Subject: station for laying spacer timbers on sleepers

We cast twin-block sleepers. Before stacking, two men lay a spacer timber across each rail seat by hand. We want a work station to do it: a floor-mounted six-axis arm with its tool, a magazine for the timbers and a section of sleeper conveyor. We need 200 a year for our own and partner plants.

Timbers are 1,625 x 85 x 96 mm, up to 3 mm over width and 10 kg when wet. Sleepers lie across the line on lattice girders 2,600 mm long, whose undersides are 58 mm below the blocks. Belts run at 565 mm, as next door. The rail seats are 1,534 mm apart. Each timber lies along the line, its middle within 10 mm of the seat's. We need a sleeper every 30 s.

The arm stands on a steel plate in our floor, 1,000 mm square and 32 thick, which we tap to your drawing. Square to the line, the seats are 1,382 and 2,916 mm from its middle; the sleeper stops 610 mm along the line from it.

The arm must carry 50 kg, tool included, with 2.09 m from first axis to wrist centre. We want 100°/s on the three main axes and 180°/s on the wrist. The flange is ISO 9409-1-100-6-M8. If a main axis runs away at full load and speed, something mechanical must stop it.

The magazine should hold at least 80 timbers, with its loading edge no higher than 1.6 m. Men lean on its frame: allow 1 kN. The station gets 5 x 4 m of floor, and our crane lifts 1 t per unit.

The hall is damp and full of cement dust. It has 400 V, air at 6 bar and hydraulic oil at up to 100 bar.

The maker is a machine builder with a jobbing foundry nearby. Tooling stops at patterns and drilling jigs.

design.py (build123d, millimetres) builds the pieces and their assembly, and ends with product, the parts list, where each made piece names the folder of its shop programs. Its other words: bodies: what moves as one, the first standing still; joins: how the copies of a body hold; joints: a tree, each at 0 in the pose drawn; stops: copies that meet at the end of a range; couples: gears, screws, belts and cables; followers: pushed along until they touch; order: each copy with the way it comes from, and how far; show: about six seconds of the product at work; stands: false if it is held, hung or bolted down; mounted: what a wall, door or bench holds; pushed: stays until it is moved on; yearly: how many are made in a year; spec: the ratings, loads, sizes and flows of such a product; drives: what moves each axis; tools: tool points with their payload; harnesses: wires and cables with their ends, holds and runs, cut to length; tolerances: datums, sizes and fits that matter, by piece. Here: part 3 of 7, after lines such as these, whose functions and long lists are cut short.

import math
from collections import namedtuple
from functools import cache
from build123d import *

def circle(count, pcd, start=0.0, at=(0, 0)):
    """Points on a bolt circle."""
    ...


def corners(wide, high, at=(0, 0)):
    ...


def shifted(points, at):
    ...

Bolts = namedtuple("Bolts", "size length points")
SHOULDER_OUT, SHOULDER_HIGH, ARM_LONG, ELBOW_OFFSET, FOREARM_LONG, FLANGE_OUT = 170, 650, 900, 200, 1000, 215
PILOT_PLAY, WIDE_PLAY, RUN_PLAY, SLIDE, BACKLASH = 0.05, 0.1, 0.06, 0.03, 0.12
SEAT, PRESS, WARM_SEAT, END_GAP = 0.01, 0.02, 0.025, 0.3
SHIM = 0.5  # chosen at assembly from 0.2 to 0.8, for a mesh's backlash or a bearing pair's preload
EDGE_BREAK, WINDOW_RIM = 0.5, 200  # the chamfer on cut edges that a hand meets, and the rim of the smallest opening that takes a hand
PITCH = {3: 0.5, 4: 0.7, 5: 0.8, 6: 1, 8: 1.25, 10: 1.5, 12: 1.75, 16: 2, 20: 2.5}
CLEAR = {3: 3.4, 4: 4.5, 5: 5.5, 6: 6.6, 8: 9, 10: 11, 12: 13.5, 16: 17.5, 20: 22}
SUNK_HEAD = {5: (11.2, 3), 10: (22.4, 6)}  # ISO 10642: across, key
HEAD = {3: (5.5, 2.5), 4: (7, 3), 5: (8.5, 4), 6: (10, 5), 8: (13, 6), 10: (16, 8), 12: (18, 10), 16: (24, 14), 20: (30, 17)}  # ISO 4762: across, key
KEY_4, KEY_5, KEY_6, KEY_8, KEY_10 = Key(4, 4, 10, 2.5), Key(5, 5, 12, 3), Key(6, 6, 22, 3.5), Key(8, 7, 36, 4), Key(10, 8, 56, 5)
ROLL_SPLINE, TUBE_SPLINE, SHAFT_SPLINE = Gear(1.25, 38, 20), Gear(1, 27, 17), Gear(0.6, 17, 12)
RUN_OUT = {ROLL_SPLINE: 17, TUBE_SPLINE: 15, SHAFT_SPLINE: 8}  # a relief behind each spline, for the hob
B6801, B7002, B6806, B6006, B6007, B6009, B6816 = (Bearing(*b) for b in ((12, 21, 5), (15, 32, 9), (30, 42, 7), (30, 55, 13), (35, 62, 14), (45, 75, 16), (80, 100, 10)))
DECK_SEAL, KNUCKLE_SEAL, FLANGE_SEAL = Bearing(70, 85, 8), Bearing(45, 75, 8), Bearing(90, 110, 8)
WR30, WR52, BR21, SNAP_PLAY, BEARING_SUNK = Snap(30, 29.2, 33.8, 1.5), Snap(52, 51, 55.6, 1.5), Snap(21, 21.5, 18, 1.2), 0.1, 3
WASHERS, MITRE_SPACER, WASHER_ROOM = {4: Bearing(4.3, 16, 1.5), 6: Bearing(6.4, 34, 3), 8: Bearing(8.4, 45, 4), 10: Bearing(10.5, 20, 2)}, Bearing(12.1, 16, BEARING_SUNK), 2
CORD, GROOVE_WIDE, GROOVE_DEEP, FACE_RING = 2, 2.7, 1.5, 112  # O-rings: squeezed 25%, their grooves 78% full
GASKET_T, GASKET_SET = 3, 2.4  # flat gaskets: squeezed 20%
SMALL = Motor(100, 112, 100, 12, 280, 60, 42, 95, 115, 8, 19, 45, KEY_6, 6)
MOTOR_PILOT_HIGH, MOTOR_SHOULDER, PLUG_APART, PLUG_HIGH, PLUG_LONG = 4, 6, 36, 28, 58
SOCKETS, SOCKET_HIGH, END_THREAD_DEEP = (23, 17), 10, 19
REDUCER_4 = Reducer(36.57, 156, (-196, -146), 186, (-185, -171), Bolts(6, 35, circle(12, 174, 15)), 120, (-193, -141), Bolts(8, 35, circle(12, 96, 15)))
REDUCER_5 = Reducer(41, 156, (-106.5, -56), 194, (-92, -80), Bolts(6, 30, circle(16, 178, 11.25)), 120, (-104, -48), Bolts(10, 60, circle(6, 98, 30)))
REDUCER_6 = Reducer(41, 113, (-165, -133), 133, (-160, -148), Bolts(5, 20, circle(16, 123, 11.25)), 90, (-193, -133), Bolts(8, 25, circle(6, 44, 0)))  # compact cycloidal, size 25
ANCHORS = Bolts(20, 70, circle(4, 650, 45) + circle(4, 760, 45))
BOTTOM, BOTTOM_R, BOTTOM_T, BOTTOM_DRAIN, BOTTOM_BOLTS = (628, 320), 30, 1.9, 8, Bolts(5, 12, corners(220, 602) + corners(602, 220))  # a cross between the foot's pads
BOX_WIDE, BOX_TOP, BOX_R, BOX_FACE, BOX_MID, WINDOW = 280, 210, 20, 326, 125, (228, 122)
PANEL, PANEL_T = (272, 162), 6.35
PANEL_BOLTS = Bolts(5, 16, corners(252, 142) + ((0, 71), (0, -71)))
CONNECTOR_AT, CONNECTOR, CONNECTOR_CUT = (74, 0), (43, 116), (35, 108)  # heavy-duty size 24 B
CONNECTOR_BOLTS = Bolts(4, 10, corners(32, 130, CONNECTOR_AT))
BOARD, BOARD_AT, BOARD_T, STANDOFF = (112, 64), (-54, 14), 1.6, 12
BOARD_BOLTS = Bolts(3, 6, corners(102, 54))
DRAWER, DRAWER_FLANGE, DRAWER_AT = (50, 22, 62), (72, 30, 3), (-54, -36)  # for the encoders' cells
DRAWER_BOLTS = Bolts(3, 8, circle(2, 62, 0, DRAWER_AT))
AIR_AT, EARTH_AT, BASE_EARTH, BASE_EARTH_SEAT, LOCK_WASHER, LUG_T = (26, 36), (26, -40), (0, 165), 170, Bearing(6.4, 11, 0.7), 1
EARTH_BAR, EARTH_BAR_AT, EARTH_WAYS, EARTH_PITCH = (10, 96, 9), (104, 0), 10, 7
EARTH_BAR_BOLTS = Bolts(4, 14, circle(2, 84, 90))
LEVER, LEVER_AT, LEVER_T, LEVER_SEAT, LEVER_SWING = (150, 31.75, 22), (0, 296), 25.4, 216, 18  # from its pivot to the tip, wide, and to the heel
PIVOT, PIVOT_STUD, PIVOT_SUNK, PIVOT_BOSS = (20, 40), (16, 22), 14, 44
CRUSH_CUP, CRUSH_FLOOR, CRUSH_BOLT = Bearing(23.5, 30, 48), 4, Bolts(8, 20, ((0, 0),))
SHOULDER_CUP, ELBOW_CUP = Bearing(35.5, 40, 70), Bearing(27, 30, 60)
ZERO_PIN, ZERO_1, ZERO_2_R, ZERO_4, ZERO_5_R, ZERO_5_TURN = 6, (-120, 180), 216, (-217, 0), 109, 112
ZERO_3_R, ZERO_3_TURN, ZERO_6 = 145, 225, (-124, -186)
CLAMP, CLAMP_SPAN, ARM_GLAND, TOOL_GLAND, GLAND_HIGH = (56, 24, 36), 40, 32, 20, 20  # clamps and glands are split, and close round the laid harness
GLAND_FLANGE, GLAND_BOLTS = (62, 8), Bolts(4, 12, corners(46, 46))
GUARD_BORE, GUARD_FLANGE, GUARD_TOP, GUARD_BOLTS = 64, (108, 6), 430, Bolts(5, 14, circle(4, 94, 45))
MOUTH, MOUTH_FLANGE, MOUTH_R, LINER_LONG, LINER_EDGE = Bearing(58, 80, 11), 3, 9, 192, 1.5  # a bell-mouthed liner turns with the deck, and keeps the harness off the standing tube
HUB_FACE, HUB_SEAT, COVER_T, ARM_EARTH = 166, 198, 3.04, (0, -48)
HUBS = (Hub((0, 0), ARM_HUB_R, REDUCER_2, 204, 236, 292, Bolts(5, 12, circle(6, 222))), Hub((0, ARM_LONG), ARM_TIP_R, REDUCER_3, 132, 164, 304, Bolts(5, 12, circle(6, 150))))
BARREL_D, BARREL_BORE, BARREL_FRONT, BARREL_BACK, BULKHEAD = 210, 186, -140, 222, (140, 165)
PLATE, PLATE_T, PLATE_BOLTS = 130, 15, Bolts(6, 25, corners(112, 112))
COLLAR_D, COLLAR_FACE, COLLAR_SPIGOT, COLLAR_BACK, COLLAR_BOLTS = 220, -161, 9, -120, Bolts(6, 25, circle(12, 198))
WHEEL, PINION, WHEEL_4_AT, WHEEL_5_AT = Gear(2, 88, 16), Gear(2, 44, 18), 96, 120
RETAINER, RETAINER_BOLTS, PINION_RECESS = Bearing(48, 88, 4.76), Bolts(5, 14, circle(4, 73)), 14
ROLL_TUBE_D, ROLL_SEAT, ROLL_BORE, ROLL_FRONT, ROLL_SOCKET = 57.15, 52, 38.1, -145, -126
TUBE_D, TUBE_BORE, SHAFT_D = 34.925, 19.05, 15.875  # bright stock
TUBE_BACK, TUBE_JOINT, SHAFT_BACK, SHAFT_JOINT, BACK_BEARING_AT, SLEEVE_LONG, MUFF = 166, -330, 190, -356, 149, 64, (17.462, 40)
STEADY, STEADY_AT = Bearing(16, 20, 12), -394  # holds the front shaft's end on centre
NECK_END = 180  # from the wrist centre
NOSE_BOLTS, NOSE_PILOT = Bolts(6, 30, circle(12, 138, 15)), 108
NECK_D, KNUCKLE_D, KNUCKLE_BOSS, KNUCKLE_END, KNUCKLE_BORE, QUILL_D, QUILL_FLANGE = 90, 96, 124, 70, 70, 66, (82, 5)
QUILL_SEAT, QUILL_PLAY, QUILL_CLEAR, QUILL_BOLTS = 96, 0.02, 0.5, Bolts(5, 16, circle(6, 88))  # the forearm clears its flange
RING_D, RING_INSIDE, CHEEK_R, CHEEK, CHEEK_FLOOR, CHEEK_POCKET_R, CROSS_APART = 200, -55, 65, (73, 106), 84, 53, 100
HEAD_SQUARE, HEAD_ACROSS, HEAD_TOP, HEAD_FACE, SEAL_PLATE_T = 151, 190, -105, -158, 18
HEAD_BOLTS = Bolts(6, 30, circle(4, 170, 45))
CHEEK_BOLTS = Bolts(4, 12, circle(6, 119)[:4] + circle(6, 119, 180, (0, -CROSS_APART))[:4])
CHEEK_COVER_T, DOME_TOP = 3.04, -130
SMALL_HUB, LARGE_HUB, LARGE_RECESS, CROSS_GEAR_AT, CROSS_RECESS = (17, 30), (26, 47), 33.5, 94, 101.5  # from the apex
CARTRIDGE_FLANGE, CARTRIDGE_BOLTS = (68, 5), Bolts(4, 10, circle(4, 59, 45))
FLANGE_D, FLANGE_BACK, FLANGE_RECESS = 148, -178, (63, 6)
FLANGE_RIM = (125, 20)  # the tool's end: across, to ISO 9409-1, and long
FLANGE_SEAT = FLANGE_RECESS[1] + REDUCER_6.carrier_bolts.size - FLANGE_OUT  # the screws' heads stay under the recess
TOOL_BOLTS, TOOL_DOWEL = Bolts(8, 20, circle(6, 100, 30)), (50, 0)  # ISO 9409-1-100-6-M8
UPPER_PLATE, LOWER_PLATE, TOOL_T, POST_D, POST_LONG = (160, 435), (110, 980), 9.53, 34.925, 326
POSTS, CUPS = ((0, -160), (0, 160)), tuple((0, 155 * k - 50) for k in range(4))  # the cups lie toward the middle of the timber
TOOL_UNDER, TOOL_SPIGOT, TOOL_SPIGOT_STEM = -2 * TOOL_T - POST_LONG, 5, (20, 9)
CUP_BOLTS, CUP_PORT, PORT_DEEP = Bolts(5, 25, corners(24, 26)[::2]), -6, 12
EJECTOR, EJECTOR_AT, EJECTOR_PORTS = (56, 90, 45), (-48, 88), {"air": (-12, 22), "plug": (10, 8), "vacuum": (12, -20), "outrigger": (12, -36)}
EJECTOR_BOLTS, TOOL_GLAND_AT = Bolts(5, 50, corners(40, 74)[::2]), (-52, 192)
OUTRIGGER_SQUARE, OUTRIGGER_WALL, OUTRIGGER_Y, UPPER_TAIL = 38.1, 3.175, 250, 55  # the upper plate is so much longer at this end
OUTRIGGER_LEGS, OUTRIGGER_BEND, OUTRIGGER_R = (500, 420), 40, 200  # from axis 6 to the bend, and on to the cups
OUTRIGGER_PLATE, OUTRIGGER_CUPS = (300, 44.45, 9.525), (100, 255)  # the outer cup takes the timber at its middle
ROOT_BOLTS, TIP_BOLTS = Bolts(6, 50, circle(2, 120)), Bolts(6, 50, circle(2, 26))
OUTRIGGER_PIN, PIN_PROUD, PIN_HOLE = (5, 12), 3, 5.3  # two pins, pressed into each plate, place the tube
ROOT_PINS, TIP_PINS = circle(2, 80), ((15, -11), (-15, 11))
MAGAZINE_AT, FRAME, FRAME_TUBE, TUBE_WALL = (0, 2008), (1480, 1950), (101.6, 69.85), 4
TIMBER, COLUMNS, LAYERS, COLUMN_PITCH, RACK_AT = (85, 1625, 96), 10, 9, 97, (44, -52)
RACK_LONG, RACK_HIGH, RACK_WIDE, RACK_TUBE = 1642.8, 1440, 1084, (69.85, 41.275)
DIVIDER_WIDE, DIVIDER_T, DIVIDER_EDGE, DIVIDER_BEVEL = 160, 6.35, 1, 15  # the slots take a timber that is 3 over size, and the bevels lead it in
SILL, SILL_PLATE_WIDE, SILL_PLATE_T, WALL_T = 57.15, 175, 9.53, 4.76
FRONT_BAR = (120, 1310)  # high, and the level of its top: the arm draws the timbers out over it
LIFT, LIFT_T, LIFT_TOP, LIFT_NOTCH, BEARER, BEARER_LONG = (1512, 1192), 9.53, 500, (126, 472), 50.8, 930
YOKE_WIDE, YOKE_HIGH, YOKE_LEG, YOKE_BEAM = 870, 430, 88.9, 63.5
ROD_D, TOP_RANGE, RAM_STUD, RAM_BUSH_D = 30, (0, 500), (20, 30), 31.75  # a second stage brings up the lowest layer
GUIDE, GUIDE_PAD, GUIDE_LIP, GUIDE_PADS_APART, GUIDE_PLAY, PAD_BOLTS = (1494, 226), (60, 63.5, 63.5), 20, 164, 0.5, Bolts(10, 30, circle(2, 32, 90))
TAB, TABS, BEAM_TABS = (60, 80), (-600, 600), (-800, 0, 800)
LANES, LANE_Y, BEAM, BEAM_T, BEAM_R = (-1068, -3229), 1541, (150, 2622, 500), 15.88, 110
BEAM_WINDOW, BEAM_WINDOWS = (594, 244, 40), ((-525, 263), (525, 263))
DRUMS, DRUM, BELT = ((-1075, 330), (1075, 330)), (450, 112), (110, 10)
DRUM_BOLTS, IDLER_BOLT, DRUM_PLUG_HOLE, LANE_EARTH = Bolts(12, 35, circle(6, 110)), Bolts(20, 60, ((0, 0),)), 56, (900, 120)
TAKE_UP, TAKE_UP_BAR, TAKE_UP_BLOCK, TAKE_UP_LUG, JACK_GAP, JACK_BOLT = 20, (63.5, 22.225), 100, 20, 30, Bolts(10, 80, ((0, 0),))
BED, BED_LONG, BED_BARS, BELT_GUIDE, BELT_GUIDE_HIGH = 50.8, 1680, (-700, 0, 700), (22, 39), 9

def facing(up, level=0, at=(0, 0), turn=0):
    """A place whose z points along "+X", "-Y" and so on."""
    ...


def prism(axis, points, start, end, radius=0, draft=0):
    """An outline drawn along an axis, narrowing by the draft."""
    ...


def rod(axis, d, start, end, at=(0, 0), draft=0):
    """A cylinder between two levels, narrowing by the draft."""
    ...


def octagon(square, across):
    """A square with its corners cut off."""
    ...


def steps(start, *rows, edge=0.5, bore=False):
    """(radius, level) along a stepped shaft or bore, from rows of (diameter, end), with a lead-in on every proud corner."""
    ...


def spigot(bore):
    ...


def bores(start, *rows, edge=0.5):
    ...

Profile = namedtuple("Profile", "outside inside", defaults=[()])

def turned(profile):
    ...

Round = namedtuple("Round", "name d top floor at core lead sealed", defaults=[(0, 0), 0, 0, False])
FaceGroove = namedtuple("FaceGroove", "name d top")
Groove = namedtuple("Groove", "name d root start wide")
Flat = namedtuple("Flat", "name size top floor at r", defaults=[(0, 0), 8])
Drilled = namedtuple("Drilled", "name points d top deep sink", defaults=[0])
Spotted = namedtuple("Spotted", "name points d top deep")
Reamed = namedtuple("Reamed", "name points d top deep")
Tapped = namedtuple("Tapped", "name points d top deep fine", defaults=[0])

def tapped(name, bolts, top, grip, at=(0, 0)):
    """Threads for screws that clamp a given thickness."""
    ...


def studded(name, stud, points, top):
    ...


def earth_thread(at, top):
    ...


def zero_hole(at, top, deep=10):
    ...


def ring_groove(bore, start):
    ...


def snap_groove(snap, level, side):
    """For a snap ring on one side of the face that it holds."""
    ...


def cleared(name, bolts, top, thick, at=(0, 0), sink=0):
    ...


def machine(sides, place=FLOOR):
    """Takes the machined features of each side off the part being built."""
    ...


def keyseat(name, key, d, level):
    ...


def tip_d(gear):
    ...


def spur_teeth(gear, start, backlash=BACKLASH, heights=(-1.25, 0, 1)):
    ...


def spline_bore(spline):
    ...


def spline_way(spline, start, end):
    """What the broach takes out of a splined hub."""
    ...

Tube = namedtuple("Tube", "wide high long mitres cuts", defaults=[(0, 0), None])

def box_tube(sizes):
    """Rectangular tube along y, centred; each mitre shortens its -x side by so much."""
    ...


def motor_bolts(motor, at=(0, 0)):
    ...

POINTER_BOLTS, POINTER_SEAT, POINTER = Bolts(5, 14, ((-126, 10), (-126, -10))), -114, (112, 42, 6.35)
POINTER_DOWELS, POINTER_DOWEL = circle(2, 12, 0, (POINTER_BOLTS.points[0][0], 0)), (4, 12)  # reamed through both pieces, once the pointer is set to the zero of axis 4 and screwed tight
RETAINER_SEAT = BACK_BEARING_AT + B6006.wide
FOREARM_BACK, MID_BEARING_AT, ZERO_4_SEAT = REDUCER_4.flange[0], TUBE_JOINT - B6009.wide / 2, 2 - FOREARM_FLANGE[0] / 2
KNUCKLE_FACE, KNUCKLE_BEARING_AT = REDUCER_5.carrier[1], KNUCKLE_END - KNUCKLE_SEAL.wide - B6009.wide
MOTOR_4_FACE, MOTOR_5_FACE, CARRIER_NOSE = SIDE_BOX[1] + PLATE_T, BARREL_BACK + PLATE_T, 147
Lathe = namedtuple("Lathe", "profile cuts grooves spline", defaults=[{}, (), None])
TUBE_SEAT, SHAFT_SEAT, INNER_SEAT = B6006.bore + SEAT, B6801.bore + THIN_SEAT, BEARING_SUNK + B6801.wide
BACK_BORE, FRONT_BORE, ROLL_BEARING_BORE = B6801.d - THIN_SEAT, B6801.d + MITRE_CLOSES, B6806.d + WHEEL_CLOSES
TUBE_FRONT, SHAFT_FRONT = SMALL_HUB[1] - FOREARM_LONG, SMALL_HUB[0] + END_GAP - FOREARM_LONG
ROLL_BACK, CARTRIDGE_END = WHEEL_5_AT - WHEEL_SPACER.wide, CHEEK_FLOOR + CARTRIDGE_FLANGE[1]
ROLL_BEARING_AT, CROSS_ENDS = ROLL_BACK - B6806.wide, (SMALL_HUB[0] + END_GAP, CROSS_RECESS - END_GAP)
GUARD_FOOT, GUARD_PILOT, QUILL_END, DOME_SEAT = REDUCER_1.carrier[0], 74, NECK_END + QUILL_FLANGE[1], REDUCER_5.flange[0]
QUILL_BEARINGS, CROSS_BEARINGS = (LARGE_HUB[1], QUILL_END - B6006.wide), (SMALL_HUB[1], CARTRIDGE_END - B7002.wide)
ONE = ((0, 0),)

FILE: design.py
GEAR_BOLT, MITRE_BOLT = Bolts(4, 8, ONE), Bolts(6, 12, ONE)
KEYS = {"roll tube": ((KEY_5, ROLL_SEAT, WHEEL_4_AT + 8),),
        "back tube": ((KEY_5, B6006.bore, WHEEL_5_AT + 11),),
        "front tube": ((KEY_5, B6006.bore, LARGE_RECESS + 6.5 - FOREARM_LONG),),
        "front shaft": ((KEY_4, B6801.bore, SMALL_HUB[0] + 7 - FOREARM_LONG),),
        "cross shaft": ((KEY_4, B6801.bore, SMALL_HUB[0] + 7), (KEY_4, B6801.bore, CARTRIDGE_END + 6))}
# Splined ends: the teeth, where they start, and their play; the sleeve and the muff are tight on the back ones
SPLINES = {"roll tube": (ROLL_SPLINE, ROLL_FRONT, SLIDE), "back tube": (TUBE_SPLINE, TUBE_JOINT, -PRESS), "back shaft": (SHAFT_SPLINE, SHAFT_JOINT, -PRESS),
           "front tube": (TUBE_SPLINE, TUBE_JOINT - 1 - TUBE_SPLINE.wide, SLIDE), "front shaft": (SHAFT_SPLINE, SHAFT_JOINT - 1 - SHAFT_SPLINE.wide, SLIDE)}
# Snap rings: the tube, the ring, the face that it holds, and its side of that face
SNAPS = {"wheel 4": ("roll tube", WR52, WHEEL_4_AT + WHEEL.wide, 1), "back tube": ("back tube", WR30, RETAINER_SEAT, 1),
         "back bearing": ("back tube", BR21, TUBE_BACK - BEARING_SUNK, 1), "middle bearing": ("back tube", BR21, TUBE_JOINT + BEARING_SUNK, -1),
         "large mitre": ("front tube", WR30, LARGE_RECESS - FOREARM_LONG, -1), "front bearing": ("front tube", BR21, TUBE_FRONT + BEARING_SUNK, -1)}


def keyseats(shaft, *ends):
    """A shaft's key seats, and the threads in its ends."""
    return {"+X": [keyseat("key seat", *seat) for seat in KEYS[shaft]], **{up: [tapped("end thread", GEAR_BOLT, end, WASHERS[4].wide)] for up, end in zip(("-Z", "+Z"), ends)}}


def grooves_of(shaft):
    """Its snap rings' grooves, and the relief behind its spline."""
    spline, start, _ = SPLINES[shaft]
    behind = start - RUN_OUT[spline] if shaft.startswith("front") else start + spline.wide
    relief = Groove("spline's relief", tip_d(spline), spline.module * (spline.teeth - 2.6), behind, RUN_OUT[spline])
    return [*[snap_groove(*ring) for on, *ring in SNAPS.values() if on == shaft], relief]


def crush_cup(cup):
    return Lathe(Profile(steps(0, (cup.d, cup.wide), edge=0.3), bores(0, (CLEAR[CRUSH_BOLT.size], CRUSH_FLOOR), (cup.bore, cup.wide), edge=0)))


TURNED = {
    "crush cup": crush_cup(CRUSH_CUP),
    "shoulder crush cup": crush_cup(SHOULDER_CUP),
    "elbow crush cup": crush_cup(ELBOW_CUP),
    "guard tube": Lathe(Profile(steps(GUARD_FOOT - GUARD_FLANGE[1], (GUARD_FLANGE[0], GUARD_FOOT), (spigot(GUARD_PILOT), GUARD_FOOT + 14), (DECK_SEAL.bore, GUARD_TOP), edge=1),
                                bores(GUARD_FOOT - GUARD_FLANGE[1], (GUARD_BORE, GUARD_TOP), edge=1)),
                        {"-Z": [cleared("screw holes", GUARD_BOLTS, GUARD_FOOT - GUARD_FLANGE[1], GUARD_FLANGE[1])]}, [ring_groove(GUARD_PILOT, GUARD_FOOT + 7)]),
    "collar": Lathe(Profile(steps(COLLAR_FACE, (COLLAR_D, BARREL_FRONT), (spigot(BARREL_BORE), BARREL_FRONT + COLLAR_SPIGOT), (BARREL_BORE - 8, COLLAR_BACK), edge=1),
                            bores(COLLAR_FACE, (REDUCER_4.case_d + 3, REDUCER_4.case[1] + 2), (REDUCER_4.carrier_d, REDUCER_4.carrier[1]), (72, COLLAR_BACK))),
                    {"-Z": [Spotted("counterbores", COLLAR_BOLTS.points, 11, COLLAR_FACE, 7), FaceGroove("O-ring groove", FACE_RING, REDUCER_4.carrier[1]),
                            cleared("elbow screw holes", COLLAR_BOLTS, COLLAR_FACE + 7, 14), cleared("reducer screw holes", REDUCER_4.carrier_bolts, REDUCER_4.carrier[1], 21)]},
                    [ring_groove(BARREL_BORE, BARREL_FRONT + 3)]),
    "roll tube": Lathe(Profile(steps(ROLL_FRONT, (tip_d(ROLL_SPLINE), ROLL_FRONT + ROLL_SPLINE.wide + RUN_OUT[ROLL_SPLINE]), (ROLL_TUBE_D, WHEEL_4_AT), (ROLL_SEAT + PRESS, ROLL_BACK)),
                               bores(ROLL_FRONT, (ROLL_BORE, ROLL_BEARING_AT), (ROLL_BEARING_BORE, ROLL_BACK))), keyseats("roll tube"), grooves_of("roll tube")),
    "back tube": Lathe(Profile(steps(TUBE_JOINT, (tip_d(TUBE_SPLINE), TUBE_JOINT + TUBE_SPLINE.wide + RUN_OUT[TUBE_SPLINE]), (TUBE_D, ROLL_BEARING_AT), (TUBE_SEAT, TUBE_BACK)),
                               bores(TUBE_JOINT, (BACK_BORE, TUBE_JOINT + INNER_SEAT), (TUBE_BORE, TUBE_BACK - INNER_SEAT), (BACK_BORE, TUBE_BACK), edge=0.3)),
                       keyseats("back tube"), grooves_of("back tube")),
    "front tube": Lathe(Profile(steps(TUBE_FRONT, (TUBE_SEAT, QUILL_END - FOREARM_LONG), (TUBE_D, SPLINES["front tube"][1] - RUN_OUT[TUBE_SPLINE]), (tip_d(TUBE_SPLINE), TUBE_JOINT - 1)),
                                bores(TUBE_FRONT, (FRONT_BORE, TUBE_FRONT + INNER_SEAT), (TUBE_BORE, STEADY_AT), (STEADY.d - PRESS, TUBE_JOINT - 1), edge=0.4)),
                        keyseats("front tube"), grooves_of("front tube")),
    "back shaft": Lathe(Profile(steps(SHAFT_JOINT, (tip_d(SHAFT_SPLINE), TUBE_JOINT), (SHAFT_SEAT, TUBE_JOINT + INNER_SEAT), (SHAFT_D, TUBE_BACK - INNER_SEAT), (SHAFT_SEAT, SHAFT_BACK), edge=0.3)),
                        grooves=grooves_of("back shaft")),
    "front shaft": Lathe(Profile(steps(SHAFT_FRONT, (SHAFT_SEAT, TUBE_FRONT + INNER_SEAT), (SHAFT_D, SPLINES["front shaft"][1] - RUN_OUT[SHAFT_SPLINE]), (tip_d(SHAFT_SPLINE), SHAFT_JOINT - 1), edge=0.3)),
                         keyseats("front shaft", SHAFT_FRONT), grooves_of("front shaft")),
    "tube sleeve": Lathe(Profile(steps(TUBE_JOINT - SLEEVE_LONG / 2, (43, MID_BEARING_AT - 1), (B6009.bore + SEAT, MID_BEARING_AT + B6009.wide), (50, TUBE_JOINT + SLEEVE_LONG / 2)),
                                 bores(TUBE_JOINT - SLEEVE_LONG / 2, (spline_bore(TUBE_SPLINE), TUBE_JOINT + SLEEVE_LONG / 2), edge=3)), spline=TUBE_SPLINE),
    "shaft muff": Lathe(Profile(steps(SHAFT_JOINT - MUFF[1] / 2, (MUFF[0], SHAFT_JOINT + MUFF[1] / 2), edge=1.5),
                                bores(SHAFT_JOINT - MUFF[1] / 2, (spline_bore(SHAFT_SPLINE), SHAFT_JOINT + MUFF[1] / 2), edge=2)), spline=SHAFT_SPLINE),
    "quill": Lathe(Profile(steps(LARGE_HUB[1], (QUILL_D - 1.5, NECK_END - QUILL_SEAT), (QUILL_D - QUILL_PLAY, NECK_END), (spigot(NOSE_PILOT), QUILL_END)),
                           bores(LARGE_HUB[1], (B6006.d - SEAT, QUILL_BEARINGS[0] + B6006.wide), (50, QUILL_BEARINGS[1]), (B6006.d - SEAT, QUILL_END))),
                   {"+Z": [cleared("screw holes", QUILL_BOLTS, QUILL_END, QUILL_FLANGE[1], sink=SUNK_HEAD[QUILL_BOLTS.size][0])]}),
    "cartridge": Lathe(Profile(steps(SMALL_HUB[1], (B6009.bore - 1.5, KNUCKLE_BEARING_AT - 2), (B6009.bore - 0.02, CHEEK_FLOOR), (CARTRIDGE_FLANGE[0], CARTRIDGE_END)),
                               bores(SMALL_HUB[1], (B7002.d - SEAT, CROSS_BEARINGS[0] + B7002.wide), (28, CROSS_BEARINGS[1]), (B7002.d - SEAT, CARTRIDGE_END))),
                       {"+Z": [cleared("screw holes", CARTRIDGE_BOLTS, CARTRIDGE_END, CARTRIDGE_FLANGE[1])]}),
    "cross shaft": Lathe(Profile(steps(CROSS_ENDS[0], (SHAFT_SEAT, SMALL_HUB[1] + END_GAP), (B7002.bore + SEAT, CROSS_BEARINGS[0] + B7002.wide), (18.5, CROSS_BEARINGS[1] - SHIM),
                                       (B7002.bore + SEAT, CARTRIDGE_END - END_GAP), (SHAFT_SEAT, CROSS_ENDS[1]), edge=0.3)), keyseats("cross shaft", *CROSS_ENDS)),
    "wrist dome": Lathe(Profile([(20, DOME_TOP), (62, DOME_TOP + 4), (65, DOME_TOP + 7), (67, -116), (79, -112), (82, -108), (82, DOME_SEAT - 8), (95, DOME_SEAT - 8), (96, DOME_SEAT - 7), (96, DOME_SEAT)],
                                [(0, DOME_TOP), (0, -120), (60, -120), (60, -107), (REDUCER_5.case_d / 2, -107),
                                 *bores(-107, (REDUCER_5.case_d, DOME_SEAT - GROOVE_DEEP), (REDUCER_5.case_d + 2 * GROOVE_WIDE, DOME_SEAT), edge=0.3)[2:]]),
                        {"-Z": [cleared("screw holes", REDUCER_5.case_bolts, DOME_SEAT - 8, 8), Tapped("grease port", ONE, 16, DOME_TOP, 14, 1.5)]}),
    "tool flange": Lathe(Profile(steps(-FLANGE_OUT, (FLANGE_RIM[0], FLANGE_RIM[1] - FLANGE_OUT), (FLANGE_D, FLANGE_BACK), edge=1.5), bores(-FLANGE_OUT, (FLANGE_RECESS[0], FLANGE_SEAT), (24, REDUCER_6.carrier[0]), (REDUCER_6.carrier_d, FLANGE_BACK))),
                         {"-Z": [tapped("tool threads", TOOL_BOLTS, -FLANGE_OUT, TOOL_T), Reamed("dowel hole", (TOOL_DOWEL,), 8, -FLANGE_OUT, 9),
                                 cleared("reducer screw holes", REDUCER_6.carrier_bolts, FLANGE_SEAT, REDUCER_6.carrier[0] - FLANGE_SEAT)],
                          "-X": [zero_hole((0, ZERO_6[1]), -FLANGE_D / 2)]}),
    "tool spigot": Lathe(Profile(steps(-TOOL_SPIGOT_STEM[1], (TOOL_SPIGOT_STEM[0] + 2 * PRESS, 0), (FLANGE_RECESS[0] - PRESS, TOOL_SPIGOT)))),  # 63 h7, ISO 9409-1
    "tool post": Lathe(Profile(steps(0, (POST_D, POST_LONG))), {"+Z": [Tapped("end thread", ONE, 10, POST_LONG, 24)], "-Z": [Tapped("end thread", ONE, 10, 0, 24)]})}


def turned_piece(name):
    sizes = TURNED[name]
    with BuildPart() as piece:
        add(turned(sizes.profile))
        if sizes.cuts:
            machine(sizes.cuts)
        if sizes.grooves:
            machine({"+Z": sizes.grooves})
        if sizes.spline:
            add(spline_way(sizes.spline, sizes.profile.outside[0][1], sizes.profile.outside[-1][1]), mode=Mode.SUBTRACT)
        if name in SPLINES:
            spline, start, play = SPLINES[name]
            add(rod("Z", tip_d(spline) + 2, start, start + spline.wide) - spur_teeth(spline, start, play, (-1.25, 0, 1.05)), mode=Mode.SUBTRACT)
    return piece.part


def make_crush_cup():
    return turned_piece("crush cup")


def make_shoulder_crush_cup():
    return turned_piece("shoulder crush cup")


def make_elbow_crush_cup():
    return turned_piece("elbow crush cup")


LINER_FLANGE = DECK_SEAL.d - 2 * WIDE_PLAY
LINER_OUTSIDE = steps(-LINER_LONG, (GUARD_BORE - 1, 0), (LINER_FLANGE, MOUTH_FLANGE), (MOUTH.d + WIDE_PLAY, MOUTH.wide))  # it is pressed into the deck up to its flange, and the deck's seal follows it


def make_cable_liner():
    with BuildPart() as liner:
        add(turned(Profile(LINER_OUTSIDE)))
        Hole(MOUTH.bore / 2)
        fillet(liner.edges().group_by(Axis.Z)[-1].sort_by(SortBy.RADIUS)[0], MOUTH_R)
        fillet(liner.edges().group_by(Axis.Z)[0].sort_by(SortBy.RADIUS)[0], LINER_EDGE)
    return liner.part


def make_guard_tube():
    return turned_piece("guard tube")


def make_collar():
    return turned_piece("collar")


def make_roll_tube():
    return turned_piece("roll tube")


def make_back_tube():
    return turned_piece("back tube")


def make_front_tube():
    return turned_piece("front tube")


def make_back_shaft():
    return turned_piece("back shaft")


def make_front_shaft():
    return turned_piece("front shaft")


def make_tube_sleeve():
    return turned_piece("tube sleeve")


def make_shaft_muff():
    return turned_piece("shaft muff")


def make_quill():
    return turned_piece("quill")


def make_cartridge():
    return turned_piece("cartridge")


def make_cross_shaft():
    return turned_piece("cross shaft")


def make_wrist_dome():
    return turned_piece("wrist dome")


def make_tool_flange():
    return turned_piece("tool flange")


def make_tool_spigot():
    return turned_piece("tool spigot")


def make_tool_post():
    return turned_piece("tool post")


# ---------------------------------------------------------------- motor plates and seal plate

def plate_cuts(through):
    return [Round("shaft hole", through, PLATE_T, -5), Round("motor pilot", SMALL.pilot, PLATE_T, PLATE_T - 5, core=through, lead=0.5, sealed=True),
            Tapped("motor threads", motor_bolts(SMALL).points, SMALL.screw, PLATE_T, PLATE_T + 3), cleared("screw holes", PLATE_BOLTS, PLATE_T, PLATE_T)]


PLATE_R, PLATE_SPIGOT, CARRIER_LONG = 8, 5, BARREL_BACK - CARRIER_NOSE
PLATE_CUTS, CARRIER_CUTS = {"+Z": plate_cuts(56)}, {"+Z": plate_cuts(56)[2:]}
CARRIER_PROFILE = Profile(steps(-CARRIER_LONG, (76, -19), (spigot(SMALL.pilot), 0), (184, PLATE_T)),
                          bores(-CARRIER_LONG, (B6007.d + SEAT, B6007.wide + 1 - CARRIER_LONG), (56, PLATE_T - 5), (SMALL.pilot, PLATE_T - GROOVE_DEEP), (SMALL.pilot + 2 * GROOVE_WIDE, PLATE_T), edge=0.3))


def make_motor_plate():
    with BuildPart() as plate:
        with BuildSketch():
            RectangleRounded(PLATE, PLATE, PLATE_R)
        extrude(amount=PLATE_T)
        with BuildSketch():
            Circle(spigot(SMALL.pilot) / 2)
        extrude(amount=-PLATE_SPIGOT)
        chamfer(plate.edges().group_by(Axis.Z)[0], 0.5)
        machine(PLATE_CUTS)
    return plate.part


def make_pinion_carrier():
    with BuildPart() as carrier:
        add(turned(CARRIER_PROFILE))
        with BuildSketch():
            RectangleRounded(PLATE, PLATE, PLATE_R)
        extrude(amount=CARRIER_LONG + 1, both=True, mode=Mode.INTERSECT)
        machine(CARRIER_CUTS)
    return carrier.part


SEAL_PLATE_FACE = HEAD_FACE - SEAL_PLATE_T
SEAL_PLATE_CUTS = {"+Z": [Round("case pilot", REDUCER_6.flange_d, HEAD_FACE, SEAL_PLATE_FACE + 10, lead=0.5), Round("output hole", 102, SEAL_PLATE_FACE + 10, SEAL_PLATE_FACE - 1),
                          cleared("screw holes", HEAD_BOLTS, HEAD_FACE, SEAL_PLATE_T)],
                   "-Z": [Round("seal seat", FLANGE_SEAL.d, SEAL_PLATE_FACE, SEAL_PLATE_FACE + FLANGE_SEAL.wide, core=102, lead=0.5)]}


def make_seal_plate():
    with BuildPart() as plate:
        with BuildSketch(Plane.XY.offset(SEAL_PLATE_FACE)) as blank:
            Polygon(*octagon(HEAD_SQUARE, HEAD_ACROSS), align=None)
            fillet(blank.vertices(), PLATE_R)
        extrude(amount=SEAL_PLATE_T)
        machine(SEAL_PLATE_CUTS)
    return plate.part


# ---------------------------------------------------------------- flat pieces, cut by laser

def holes_at(points, d):
    """Round holes in the sketch being drawn."""
    with Locations(*points):
        Circle(d / 2, mode=Mode.SUBTRACT)


def flat_piece(sketch, thick, cuts=None):
    with BuildPart() as piece:
        extrude(sketch, thick, dir=(0, 0, 1))
        if cuts:
            machine(cuts)
    return piece.part


def rims(face):
    """The outline and the windows of a plate."""
    return [face.outer_wire(), *[wire for wire in face.inner_wires() if wire.length > WINDOW_RIM]]


def all_round(face):
    return ShapeList(edge for rim in rims(face) for edge in rim.edges()).sort_by(Axis.Y)


def above_floor(face):
    return all_round(face)[1:]


def dressed_plate(sketch, thick, cuts=None, open_edges=all_round):
    """The edges that stay open to the hand are broken on both sides."""
    with BuildPart() as plate:
        extrude(sketch, thick, dir=(0, 0, 1))
        chamfer([edge for face in plate.faces().filter_by(Axis.Z) for edge in open_edges(face)], EDGE_BREAK)
        if cuts:
            machine(cuts)
    return plate.part


def through_threads(name, points, size, thick):
    return Tapped(name, points, size, thick, thick + 2.5 * PITCH[size])


BOARD_POSTS = shifted(BOARD_BOLTS.points, BOARD_AT)
PANEL_CUTS = {"+Z": [through_threads("connector threads", CONNECTOR_BOLTS.points, 4, PANEL_T), through_threads("standoff threads", BOARD_POSTS, 3, PANEL_T),
                     through_threads("drawer threads", DRAWER_BOLTS.points, DRAWER_BOLTS.size, PANEL_T), through_threads("earth bar threads", shifted(EARTH_BAR_BOLTS.points, EARTH_BAR_AT), EARTH_BAR_BOLTS.size, PANEL_T),
                     earth_thread(EARTH_AT, PANEL_T), cleared("screw holes", PANEL_BOLTS, PANEL_T, PANEL_T)]}


def panel_blank():
    with BuildSketch() as blank:
        RectangleRounded(*PANEL, 10)
        holes_at([AIR_AT], 12.5)
        with Locations(CONNECTOR_AT):
            RectangleRounded(*CONNECTOR_CUT, 2, mode=Mode.SUBTRACT)
        with Locations(DRAWER_AT):
            RectangleRounded(DRAWER[0] + 1, DRAWER[1] + 1, 2, mode=Mode.SUBTRACT)
    return blank.sketch


def make_connector_panel():
    return flat_piece(panel_blank(), PANEL_T, PANEL_CUTS)


def make_panel_gasket():
    with BuildSketch() as blank:
        RectangleRounded(*PANEL, 10)
        RectangleRounded(*WINDOW, 6, mode=Mode.SUBTRACT)
        holes_at(PANEL_BOLTS.points, CLEAR[PANEL_BOLTS.size])
    return flat_piece(blank.sketch, GASKET_T)

def make_bottom_plate():
    with BuildSketch() as blank:
        RectangleRounded(*BOTTOM, 10)
        RectangleRounded(*BOTTOM[::-1], 10)
        fillet(blank.vertices().sort_by_distance((0, 0))[:4], BOTTOM_R)
        holes_at(BOTTOM_BOLTS.points, CLEAR[BOTTOM_BOLTS.size])
        holes_at(ONE, BOTTOM_DRAIN)
    return flat_piece(blank.sketch, BOTTOM_T)


COVER_SEAM, COVER_CUTS = 0.2, {"+Z": [through_threads("gland threads", GLAND_BOLTS.points[::3], GLAND_BOLTS.size, COVER_T)]}


def cover_blank(hub):
    """Half a hub cover: two close round the laid harness, and the gland's flange ties them together."""
    with BuildSketch() as blank:
        Circle(hub.cover_d / 2)
        holes_at(ONE, ARM_GLAND + 0.5)
        holes_at(hub.bolts.points, CLEAR[hub.bolts.size])
        split(bisect_by=Plane.YZ.offset(COVER_SEAM / 2))
    return blank.sketch


def hub_cover(hub):
    return flat_piece(cover_blank(hub), COVER_T, COVER_CUTS)


def make_shoulder_cover():
    return hub_cover(HUBS[0])


def make_elbow_cover():
    return hub_cover(HUBS[1])


def cheek_blank(window=False):
    with BuildSketch() as blank:
        with Locations((0, -CROSS_APART / 2)):
            SlotCenterToCenter(CROSS_APART, 2 * CHEEK_R, rotation=90)
            if window:
                SlotCenterToCenter(CROSS_APART, 2 * CHEEK_POCKET_R, rotation=90, mode=Mode.SUBTRACT)
        split(bisect_by=Plane((0, HEAD_FACE, 0), z_dir=(0, 1, 0)))
        holes_at(CHEEK_BOLTS.points, CLEAR[CHEEK_BOLTS.size])
    return blank.sketch


def make_cheek_cover():
    return flat_piece(cheek_blank(), CHEEK_COVER_T)


def make_cheek_gasket():
    return flat_piece(cheek_blank(True), GASKET_T)


def make_bearing_retainer():
    with BuildSketch() as blank:
        Circle(RETAINER.d / 2)
        holes_at(ONE, RETAINER.bore)
        holes_at(RETAINER_BOLTS.points, CLEAR[RETAINER_BOLTS.size])
    return flat_piece(blank.sketch, RETAINER.wide)


POINTER_CUTS = {"+Z": [Reamed("dowel holes", POINTER_DOWELS, POINTER_DOWEL[0], POINTER[2], POINTER[2] + 1), zero_hole(ZERO_4, POINTER[2], POINTER[2] + 1)]}


def pointer_blank():
    with BuildSketch() as blank:
        with Locations((POINTER_BOLTS.points[0][0] + 11 - POINTER[0] / 2, 0)):
            RectangleRounded(*POINTER[:2], 3)
        holes_at(POINTER_BOLTS.points, CLEAR[POINTER_BOLTS.size] + 0.5)
    return blank.sketch


def make_zero_pointer():
    return flat_piece(pointer_blank(), POINTER[2], POINTER_CUTS)


CUP_SCREWS = CUP_BOLTS._replace(points=tuple(at for cup in CUPS for at in shifted(CUP_BOLTS.points, cup)))
POST_HOLES = Drilled("post screw holes", POSTS, CLEAR[10], TOOL_T, TOOL_T + 1, SUNK_HEAD[10][0])
UPPER_CUTS = {"+Z": [POST_HOLES, cleared("flange screw holes", TOOL_BOLTS, TOOL_T, TOOL_T), Reamed("dowel hole", (TOOL_DOWEL,), 8.03, TOOL_T, TOOL_T + 1),
                     Reamed("spigot hole", ONE, TOOL_SPIGOT_STEM[0], TOOL_T, TOOL_T + 1), through_threads("ejector threads", shifted(EJECTOR_BOLTS.points, EJECTOR_AT), EJECTOR_BOLTS.size, TOOL_T),
                     through_threads("outrigger threads", shifted(ROOT_BOLTS.points, (0, OUTRIGGER_Y)), ROOT_BOLTS.size, TOOL_T),
                     Reamed("outrigger pin holes", shifted(ROOT_PINS, (0, OUTRIGGER_Y)), OUTRIGGER_PIN[0], TOOL_T, TOOL_T + 1)]}
LOWER_CUTS = {"-Z": [POST_HOLES._replace(top=0), Tapped("cup threads", CUP_SCREWS.points, CUP_BOLTS.size, 0, TOOL_T + 2)]}


def upper_plate_blank():
    with BuildSketch() as blank:
        with Locations((0, UPPER_TAIL / 2)):
            RectangleRounded(UPPER_PLATE[0], UPPER_PLATE[1] + UPPER_TAIL, 2)
        holes_at([TOOL_GLAND_AT], TOOL_GLAND + 0.5)
    return blank.sketch


def lower_plate_blank():
    with BuildSketch() as blank:
        RectangleRounded(*LOWER_PLATE, 2)
    return blank.sketch


def make_upper_tool_plate():
    return dressed_plate(upper_plate_blank(), TOOL_T, UPPER_CUTS)


def make_lower_tool_plate():
    return dressed_plate(lower_plate_blank(), TOOL_T, LOWER_CUTS)


def make_encoder_board():
    with BuildSketch() as blank:
        Rectangle(*BOARD)
        holes_at(BOARD_BOLTS.points, 3.2)
    return flat_piece(blank.sketch, BOARD_T)


# ---------------------------------------------------------------- outrigger, with the origin on the tube's axis

OUTRIGGER_TIP = Pos(OUTRIGGER_LEGS[0], 0, 0) * Rot(0, 180 + OUTRIGGER_BEND, 0) * Pos(-OUTRIGGER_LEGS[1], 0, 0)  # x runs back along the tube, and the cups face -z
OUTRIGGER_ENDS, OUTRIGGER_CORNER = (UPPER_PLATE[0] / 2, OUTRIGGER_PLATE[1] / 2), OUTRIGGER_WALL + 1  # each end is flush with its plate
OUTRIGGER_STRAIGHTS = [leg + end - OUTRIGGER_R * math.tan(math.radians(OUTRIGGER_BEND / 2)) for leg, end in zip(OUTRIGGER_LEGS, OUTRIGGER_ENDS)]
ROOT_CUTS, TIP_CUTS = ({up: [cleared("screw holes", bolts, face, OUTRIGGER_SQUARE), Drilled("pin holes", pins, PIN_HOLE, face, OUTRIGGER_WALL + 0.5)]}
                       for up, face, bolts, pins in (("+Z", OUTRIGGER_SQUARE / 2, ROOT_BOLTS, ROOT_PINS), ("-Z", -OUTRIGGER_SQUARE / 2, TIP_BOLTS, TIP_PINS)))
PLATE_MIDDLE = (OUTRIGGER_PLATE[0] - OUTRIGGER_PLATE[1]) / 2
OUTRIGGER_SCREWS = CUP_BOLTS._replace(points=tuple(at for y in OUTRIGGER_CUPS for at in shifted(CUP_BOLTS.points, (0, y))))
TUBE_THREADS, CUP_THREADS, PIN_SEATS = ([(y - PLATE_MIDDLE, -x) for x, y in points] for points in (TIP_BOLTS.points, OUTRIGGER_SCREWS.points, TIP_PINS))  # along the plate's own x
OUTRIGGER_PLATE_CUTS = {"+Z": [through_threads("tube threads", TUBE_THREADS, TIP_BOLTS.size, OUTRIGGER_PLATE[2]), through_threads("cup threads", CUP_THREADS, CUP_BOLTS.size, OUTRIGGER_PLATE[2]),
                               Reamed("pin holes", PIN_SEATS, OUTRIGGER_PIN[0], OUTRIGGER_PLATE[2], OUTRIGGER_PLATE[2] + 1)]}


def make_outrigger():
    with BuildPart() as tube:
        with BuildLine(Plane.XZ):
            straight = PolarLine((-OUTRIGGER_ENDS[0], 0), OUTRIGGER_STRAIGHTS[0], 0)
            bend = JernArc(straight @ 1, straight % 1, OUTRIGGER_R, -OUTRIGGER_BEND)
            PolarLine(bend @ 1, OUTRIGGER_STRAIGHTS[1], -OUTRIGGER_BEND)
        with BuildSketch(Plane.YZ.offset(-OUTRIGGER_ENDS[0])):
            RectangleRounded(OUTRIGGER_SQUARE, OUTRIGGER_SQUARE, OUTRIGGER_CORNER)
            offset(amount=-OUTRIGGER_WALL, mode=Mode.SUBTRACT)
        sweep()
        machine(ROOT_CUTS)
        machine(TIP_CUTS, OUTRIGGER_TIP)
    return tube.part


def make_outrigger_plate():
    return sawn_block(BARS["outrigger plate"])


# ---------------------------------------------------------------- magazine

SILL_TOP, LEG_HIGH = SILL + SILL_PLATE_T, YOKE_HIGH - YOKE_BEAM
DIVIDER_HIGH, BEAM_INSIDE = RACK_HIGH - SILL_TOP, BEAM[0] - 2 * BEAM_T
TUBES = {"frame side": Tube(*FRAME_TUBE, FRAME[1], (FRAME_TUBE[0],) * 2, {"+Z": [Drilled("bush hole", ONE, 32, FRAME_TUBE[1] / 2, TUBE_WALL + 2)]}),
         "frame end": Tube(*FRAME_TUBE, FRAME[0], (FRAME_TUBE[0],) * 2),
         "rack post": Tube(*RACK_TUBE, RACK_HIGH, (0, RACK_TUBE[0])),
         "rack rail": Tube(*RACK_TUBE, RACK_LONG, (RACK_TUBE[0],) * 2),
         "rack sill": Tube(FRAME_TUBE[0], SILL, RACK_WIDE),
         "bearer": Tube(BEARER, BEARER, BEARER_LONG),
         "lift beam": Tube(*FRAME_TUBE, FRAME[0] - FRAME_TUBE[0]),  # under the plate, from yoke to yoke
         "yoke leg": Tube(YOKE_LEG, YOKE_BEAM, YOKE_HIGH, (0, YOKE_BEAM)),
         "yoke beam": Tube(YOKE_BEAM, YOKE_BEAM, YOKE_WIDE, (YOKE_LEG,) * 2, {"-X": [Drilled("bush hole", ONE, 32, -YOKE_BEAM / 2, TUBE_WALL + 2)]}),
         "belt bed": Tube(BED, BED, BED_LONG),
         "bed bar": Tube(BED, BED, BEAM_INSIDE)}


def make_frame_side():
    return box_tube(TUBES["frame side"])


def make_frame_end():
    return box_tube(TUBES["frame end"])


def make_rack_post():
    return box_tube(TUBES["rack post"])


def make_rack_rail():
    return box_tube(TUBES["rack rail"])


def make_rack_sill():
    return box_tube(TUBES["rack sill"])


def plain_blank(wide, long):
    with BuildSketch() as blank:
        Rectangle(wide, long)
    return blank.sketch


def make_sill_plate():
    return dressed_plate(plain_blank(RACK_WIDE, SILL_PLATE_WIDE), SILL_PLATE_T)


def make_divider():
    side, top = (DIVIDER_T - DIVIDER_EDGE) / 2, DIVIDER_HIGH / 2
    shoulder = top - side / math.tan(math.radians(DIVIDER_BEVEL))
    with BuildPart() as divider:
        with BuildSketch(Plane.YZ):
            Polygon((-top, 0), (shoulder, 0), (top, side), (top, DIVIDER_T - side), (shoulder, DIVIDER_T), (-top, DIVIDER_T), align=None)
        extrude(amount=DIVIDER_WIDE / 2, both=True)
        with BuildSketch(Plane.XZ) as strip:
            Rectangle(DIVIDER_WIDE, DIVIDER_T, align=(Align.CENTER, Align.MIN))
            chamfer(strip.vertices(), EDGE_BREAK)
        extrude(amount=top, both=True, mode=Mode.INTERSECT)
    return divider.part


def make_back_wall():
    return dressed_plate(plain_blank(RACK_WIDE, DIVIDER_HIGH), WALL_T, open_edges=above_floor)


def make_front_bar():
    """It ties the front dividers to both front posts."""
    return dressed_plate(plain_blank(RACK_WIDE + 2 * RACK_TUBE[1], FRONT_BAR[0]), SILL_PLATE_T)


def lift_plate_blank():
    with BuildSketch() as blank:
        Rectangle(*LIFT)
        with Locations((LIFT[0] / 2, 0), (-LIFT[0] / 2, 0)):
            Rectangle(2 * LIFT_NOTCH[0], LIFT_NOTCH[1], mode=Mode.SUBTRACT)
        fillet(blank.vertices(), 5)
    return blank.sketch


def make_lift_plate():
    return dressed_plate(lift_plate_blank(), LIFT_T)


def make_bearer():
    return box_tube(TUBES["bearer"])


def make_lift_beam():
    return box_tube(TUBES["lift beam"])


def make_yoke_leg():
    return box_tube(TUBES["yoke leg"])


def make_yoke_beam():
    return box_tube(TUBES["yoke beam"])


POST_INSIDE = RACK_LONG - 2 * RACK_TUBE[0]
PAD_BACK, LIFT_BEAMS = GUIDE_PAD[1] - GUIDE_LIP, [end * (YOKE_WIDE - YOKE_LEG) / 2 for end in (-1, 1)]
GUIDE_PADS = corners(POST_INSIDE - 2 * GUIDE_PLAY - PAD_BACK, GUIDE_PADS_APART)
PAD_SCREWS = tuple(at for pad in GUIDE_PADS for at in shifted(PAD_BOLTS.points, pad))
PAD_GROOVE = Flat("groove", (GUIDE_PAD[0] + 24, RACK_TUBE[1] + 2 * GUIDE_PLAY), GUIDE_PAD[1] / 2, GUIDE_PAD[1] / 2 - GUIDE_LIP, (0, GUIDE_PAD[2] / 2))
Bar = namedtuple("Bar", "long wide high cuts")
LEVER_PIVOT = ((LEVER[0] - LEVER[2]) / 2, 0)
BARS = {"stop lever": Bar(LEVER[0] + LEVER[2], LEVER[1], LEVER_T, {"+Z": [Reamed("pivot hole", (LEVER_PIVOT,), PIVOT[0], LEVER_T, LEVER_T + 1)]}),
        "guide pad": Bar(*GUIDE_PAD, {"-Z": [Tapped("screw threads", [(y, x - GUIDE_LIP / 2) for x, y in PAD_BOLTS.points], PAD_BOLTS.size, 0, 22)], "+Y": [PAD_GROOVE]}),
        "outrigger plate": Bar(*OUTRIGGER_PLATE, OUTRIGGER_PLATE_CUTS),
        "idler block": Bar(TAKE_UP_BLOCK, *TAKE_UP_BAR, {"+Z": [cleared("axle screw hole", IDLER_BOLT, TAKE_UP_BAR[1], TAKE_UP_BAR[1])]}),
        "jack lug": Bar(TAKE_UP_LUG, *TAKE_UP_BAR, {"+X": [Tapped("jack thread", ((0, TAKE_UP_BAR[1] / 2),), JACK_BOLT.size, TAKE_UP_LUG / 2, TAKE_UP_LUG + 4)]})}
BUSHES = {"cylinder bush": FRAME_TUBE[1] - TUBE_WALL, "yoke bush": YOKE_BEAM - TUBE_WALL}  # each is welded into one wall of its tube, and bears on the other
BUSH_CUTS = {"-Z": [studded("stud thread", RAM_STUD, ONE, 0)]}


def sawn_block(sizes):
    with BuildPart() as block:
        Box(*sizes[:3], align=(Align.CENTER, Align.CENTER, Align.MIN))
        machine(sizes.cuts)
    return block.part


def lift_guide_blank():
    """A keel under the lift plate; its four grooved pads hold two posts both ways, and are set to them in slots."""
    with BuildSketch() as blank:
        RectangleRounded(*GUIDE, 5)
        with Locations(*PAD_SCREWS):
            SlotCenterToCenter(6, CLEAR[PAD_BOLTS.size], mode=Mode.SUBTRACT)
        with Locations(*[(y - RACK_AT[1], GUIDE[1] / 2) for y in LIFT_BEAMS]):
            Rectangle(FRAME_TUBE[0] + 0.4, 2 * FRAME_TUBE[1], mode=Mode.SUBTRACT)
    return blank.sketch


def make_lift_guide():
    return dressed_plate(lift_guide_blank(), LIFT_T)


def make_guide_pad():
    return sawn_block(BARS["guide pad"])


def threaded_bush(name):
    with BuildPart() as bush:
        Cylinder(RAM_BUSH_D / 2, BUSHES[name], align=(Align.CENTER, Align.CENTER, Align.MIN))
        machine(BUSH_CUTS)
    return bush.part


def make_cylinder_bush():
    return threaded_bush("cylinder bush")


def make_yoke_bush():
    return threaded_bush("yoke bush")


def make_anchor_tab():
    with BuildSketch() as blank:
        Rectangle(*TAB)
        fillet(blank.vertices().group_by(Axis.X)[0], 10)
        holes_at(ONE, CLEAR[ANCHORS.size])
    return flat_piece(blank.sketch, LIFT_T)


# ---------------------------------------------------------------- conveyor

BELT_TOP = DRUMS[0][1] + DRUM[0] / 2 + BELT[1]
FAR_CHEEK_CUTS = {"-Z": [earth_thread(LANE_EARTH, 0)]}


def beam_blank(drum_side=False):
    with BuildSketch() as blank:
        Rectangle(*BEAM[1:], align=(Align.CENTER, Align.MIN))
        fillet(blank.vertices().group_by(Axis.Y)[-1], BEAM_R)
        with Locations(*BEAM_WINDOWS):
            RectangleRounded(*BEAM_WINDOW, mode=Mode.SUBTRACT)
        if drum_side:  # both drums are screwed to this cheek, the idler in a slot that takes up the belt
            holes_at(DRUMS[1:], DRUM_PLUG_HOLE)
            holes_at(shifted(DRUM_BOLTS.points, DRUMS[1]), CLEAR[DRUM_BOLTS.size])
            with Locations(DRUMS[0]):
                SlotCenterToCenter(2 * TAKE_UP, IDLER_BOLT.size + 0.6, mode=Mode.SUBTRACT)
    return blank.sketch


def make_near_cheek():
    return dressed_plate(beam_blank(), BEAM_T, open_edges=above_floor)


def make_far_cheek():
    return dressed_plate(beam_blank(True), BEAM_T, FAR_CHEEK_CUTS, above_floor)


def make_beam_floor():
    return flat_piece(plain_blank(BEAM[1], BEAM_INSIDE), BEAM_T)


def make_beam_tab():  # outside the far cheek, where a drill reaches it
    return make_anchor_tab()


def make_idler_block():
    return sawn_block(BARS["idler block"])


def make_jack_lug():
    return sawn_block(BARS["jack lug"])


def make_belt_bed():
    return box_tube(TUBES["belt bed"])


def make_bed_bar():
    return box_tube(TUBES["bed bar"])


# ---------------------------------------------------------------- bought: servo motors, the shaft toward -z

def motor_levels(motor):
    """Where the stator ends, where the brake ends, and the level of the sockets."""
    return motor.long - motor.cap - motor.brake, motor.long - motor.cap, motor.long - motor.cap - 22


def motor_slice(motor, start, end):
    with BuildPart() as part:
        add(prism("Z", octagon(motor.square, motor.across), start, end, motor.square / 25))
        head = HEAD[motor.screw][0] + 3
        scallop = 0.3 * motor.square if start == motor.flange_t else head  # room for the flange screws and their key
        add([rod("Z", scallop, start, end, at) for at in circle(4, motor.pcd - head + scallop, 45)], mode=Mode.SUBTRACT)
    return part.part


def rotor_body(motor, play):
    """Shaft, magnet pack, brake disc and encoder stub."""
    stator, brake, _ = motor_levels(motor)
    journal = motor.shaft + 6 + play
    rows = [(journal, 34 - play), (0.55 * motor.square + 20 * play, stator - 22 + play), (journal, stator + 16 - 5 * play), (0.6 * motor.square + 30 * play, stator + 24 + 5 * play), (10 + play, brake + 14 + play)]
    return turned(Profile(steps(-MOTOR_SHOULDER, *rows, edge=0)))


def make_motor_stator(motor):
    with BuildPart() as stator:
        with BuildSketch():
            RectangleRounded(motor.flange, motor.flange, motor.flange / 12)
            holes_at(motor_bolts(motor).points, CLEAR[motor.screw])
        extrude(amount=motor.flange_t)
        add(motor_slice(motor, motor.flange_t, motor_levels(motor)[0]))
        if motor == SMALL:  # flutes along the extruded frame
            add([rod("Z", 5, motor.flange_t, motor_levels(motor)[0], at) for at in corners(motor.square, 46) + corners(46, motor.square)], mode=Mode.SUBTRACT)
        add(turned(Profile(steps(-MOTOR_PILOT_HIGH, (spigot(motor.pilot), 1), edge=0.3))))
        add(rotor_body(motor, RUN_PLAY), mode=Mode.SUBTRACT)
    return stator.part


def motor_key_at(motor):
    return motor.key.long / 2 + 4 - motor.shaft_long


def make_motor_rotor(motor):
    with BuildPart() as rotor:
        add(rotor_body(motor, 0))
        add(turned(Profile(steps(-motor.shaft_long, (motor.shaft, 0)))))
        machine({"+X": [keyseat("key seat", motor.key, motor.shaft, motor_key_at(motor))], "-Z": [Tapped("end thread", ONE, motor.end_thread, -motor.shaft_long, END_THREAD_DEEP)]})
    return rotor.part


def socket_places(motor):
    """Power socket, then encoder socket, on the motor's +x face."""
    return [facing("+X", motor.square / 2, (side * PLUG_APART / 2, motor_levels(motor)[2])) for side in (1, -1)]


def make_motor_brake(motor):
    with BuildPart() as brake:
        add(motor_slice(motor, *motor_levels(motor)[:2]))
        add([place * rod("Z", d, -2, SOCKET_HIGH) for d, place in zip(SOCKETS, socket_places(motor))])
        add(rotor_body(motor, RUN_PLAY), mode=Mode.SUBTRACT)
    return brake.part


def make_motor_encoder(motor):
    with BuildPart() as cap:
        add(motor_slice(motor, motor_levels(motor)[1], motor.long - 3))
        add([rod("Z", motor.square / 11, motor.long - motor.cap + 8, motor.long, at) for at in octagon(motor.square, motor.across)], mode=Mode.SUBTRACT)
        add(rod("Z", 0.85 * motor.square, motor.long - 4, motor.long, draft=20))
        add(rod("Z", 22, motor.long - 2, motor.long), mode=Mode.SUBTRACT)
        add(rotor_body(motor, RUN_PLAY), mode=Mode.SUBTRACT)
    return cap.part


def make_motor_plug(socket):
    """Angled M23 or M17 plug; its cable leaves toward -y."""
    d = socket + 3
    with BuildPart() as plug:
        add(turned(Profile(steps(0, (socket + 6, 13), (d - 1, PLUG_HIGH + d / 2 + 1), edge=1.5))))
        add(facing("-Y", 0, (0, PLUG_HIGH)) * turned(Profile(steps(0, (d - 3, 26), (d + 2, 44), (d - 4, PLUG_LONG), edge=1.5))))
        add(rod("Z", socket, 0, SOCKET_HIGH + 1), mode=Mode.SUBTRACT)
    return plug.part


# ---------------------------------------------------------------- bought: reducers, with z at the level that it has in the link

def carrier_body(unit, play):
    """The carrier's two discs, with the waist on which the case's pin ring and main bearings run."""
    (start, end), d = unit.carrier, spigot(unit.carrier_d) + play
    low, high = max(start, unit.case[0]), min(end, unit.case[1])
    third = (high - low) / 3
    return turned(Profile(steps(start - play, (d, low + third + play), (d - 8, high - third - play), (d, end + play), edge=0)))
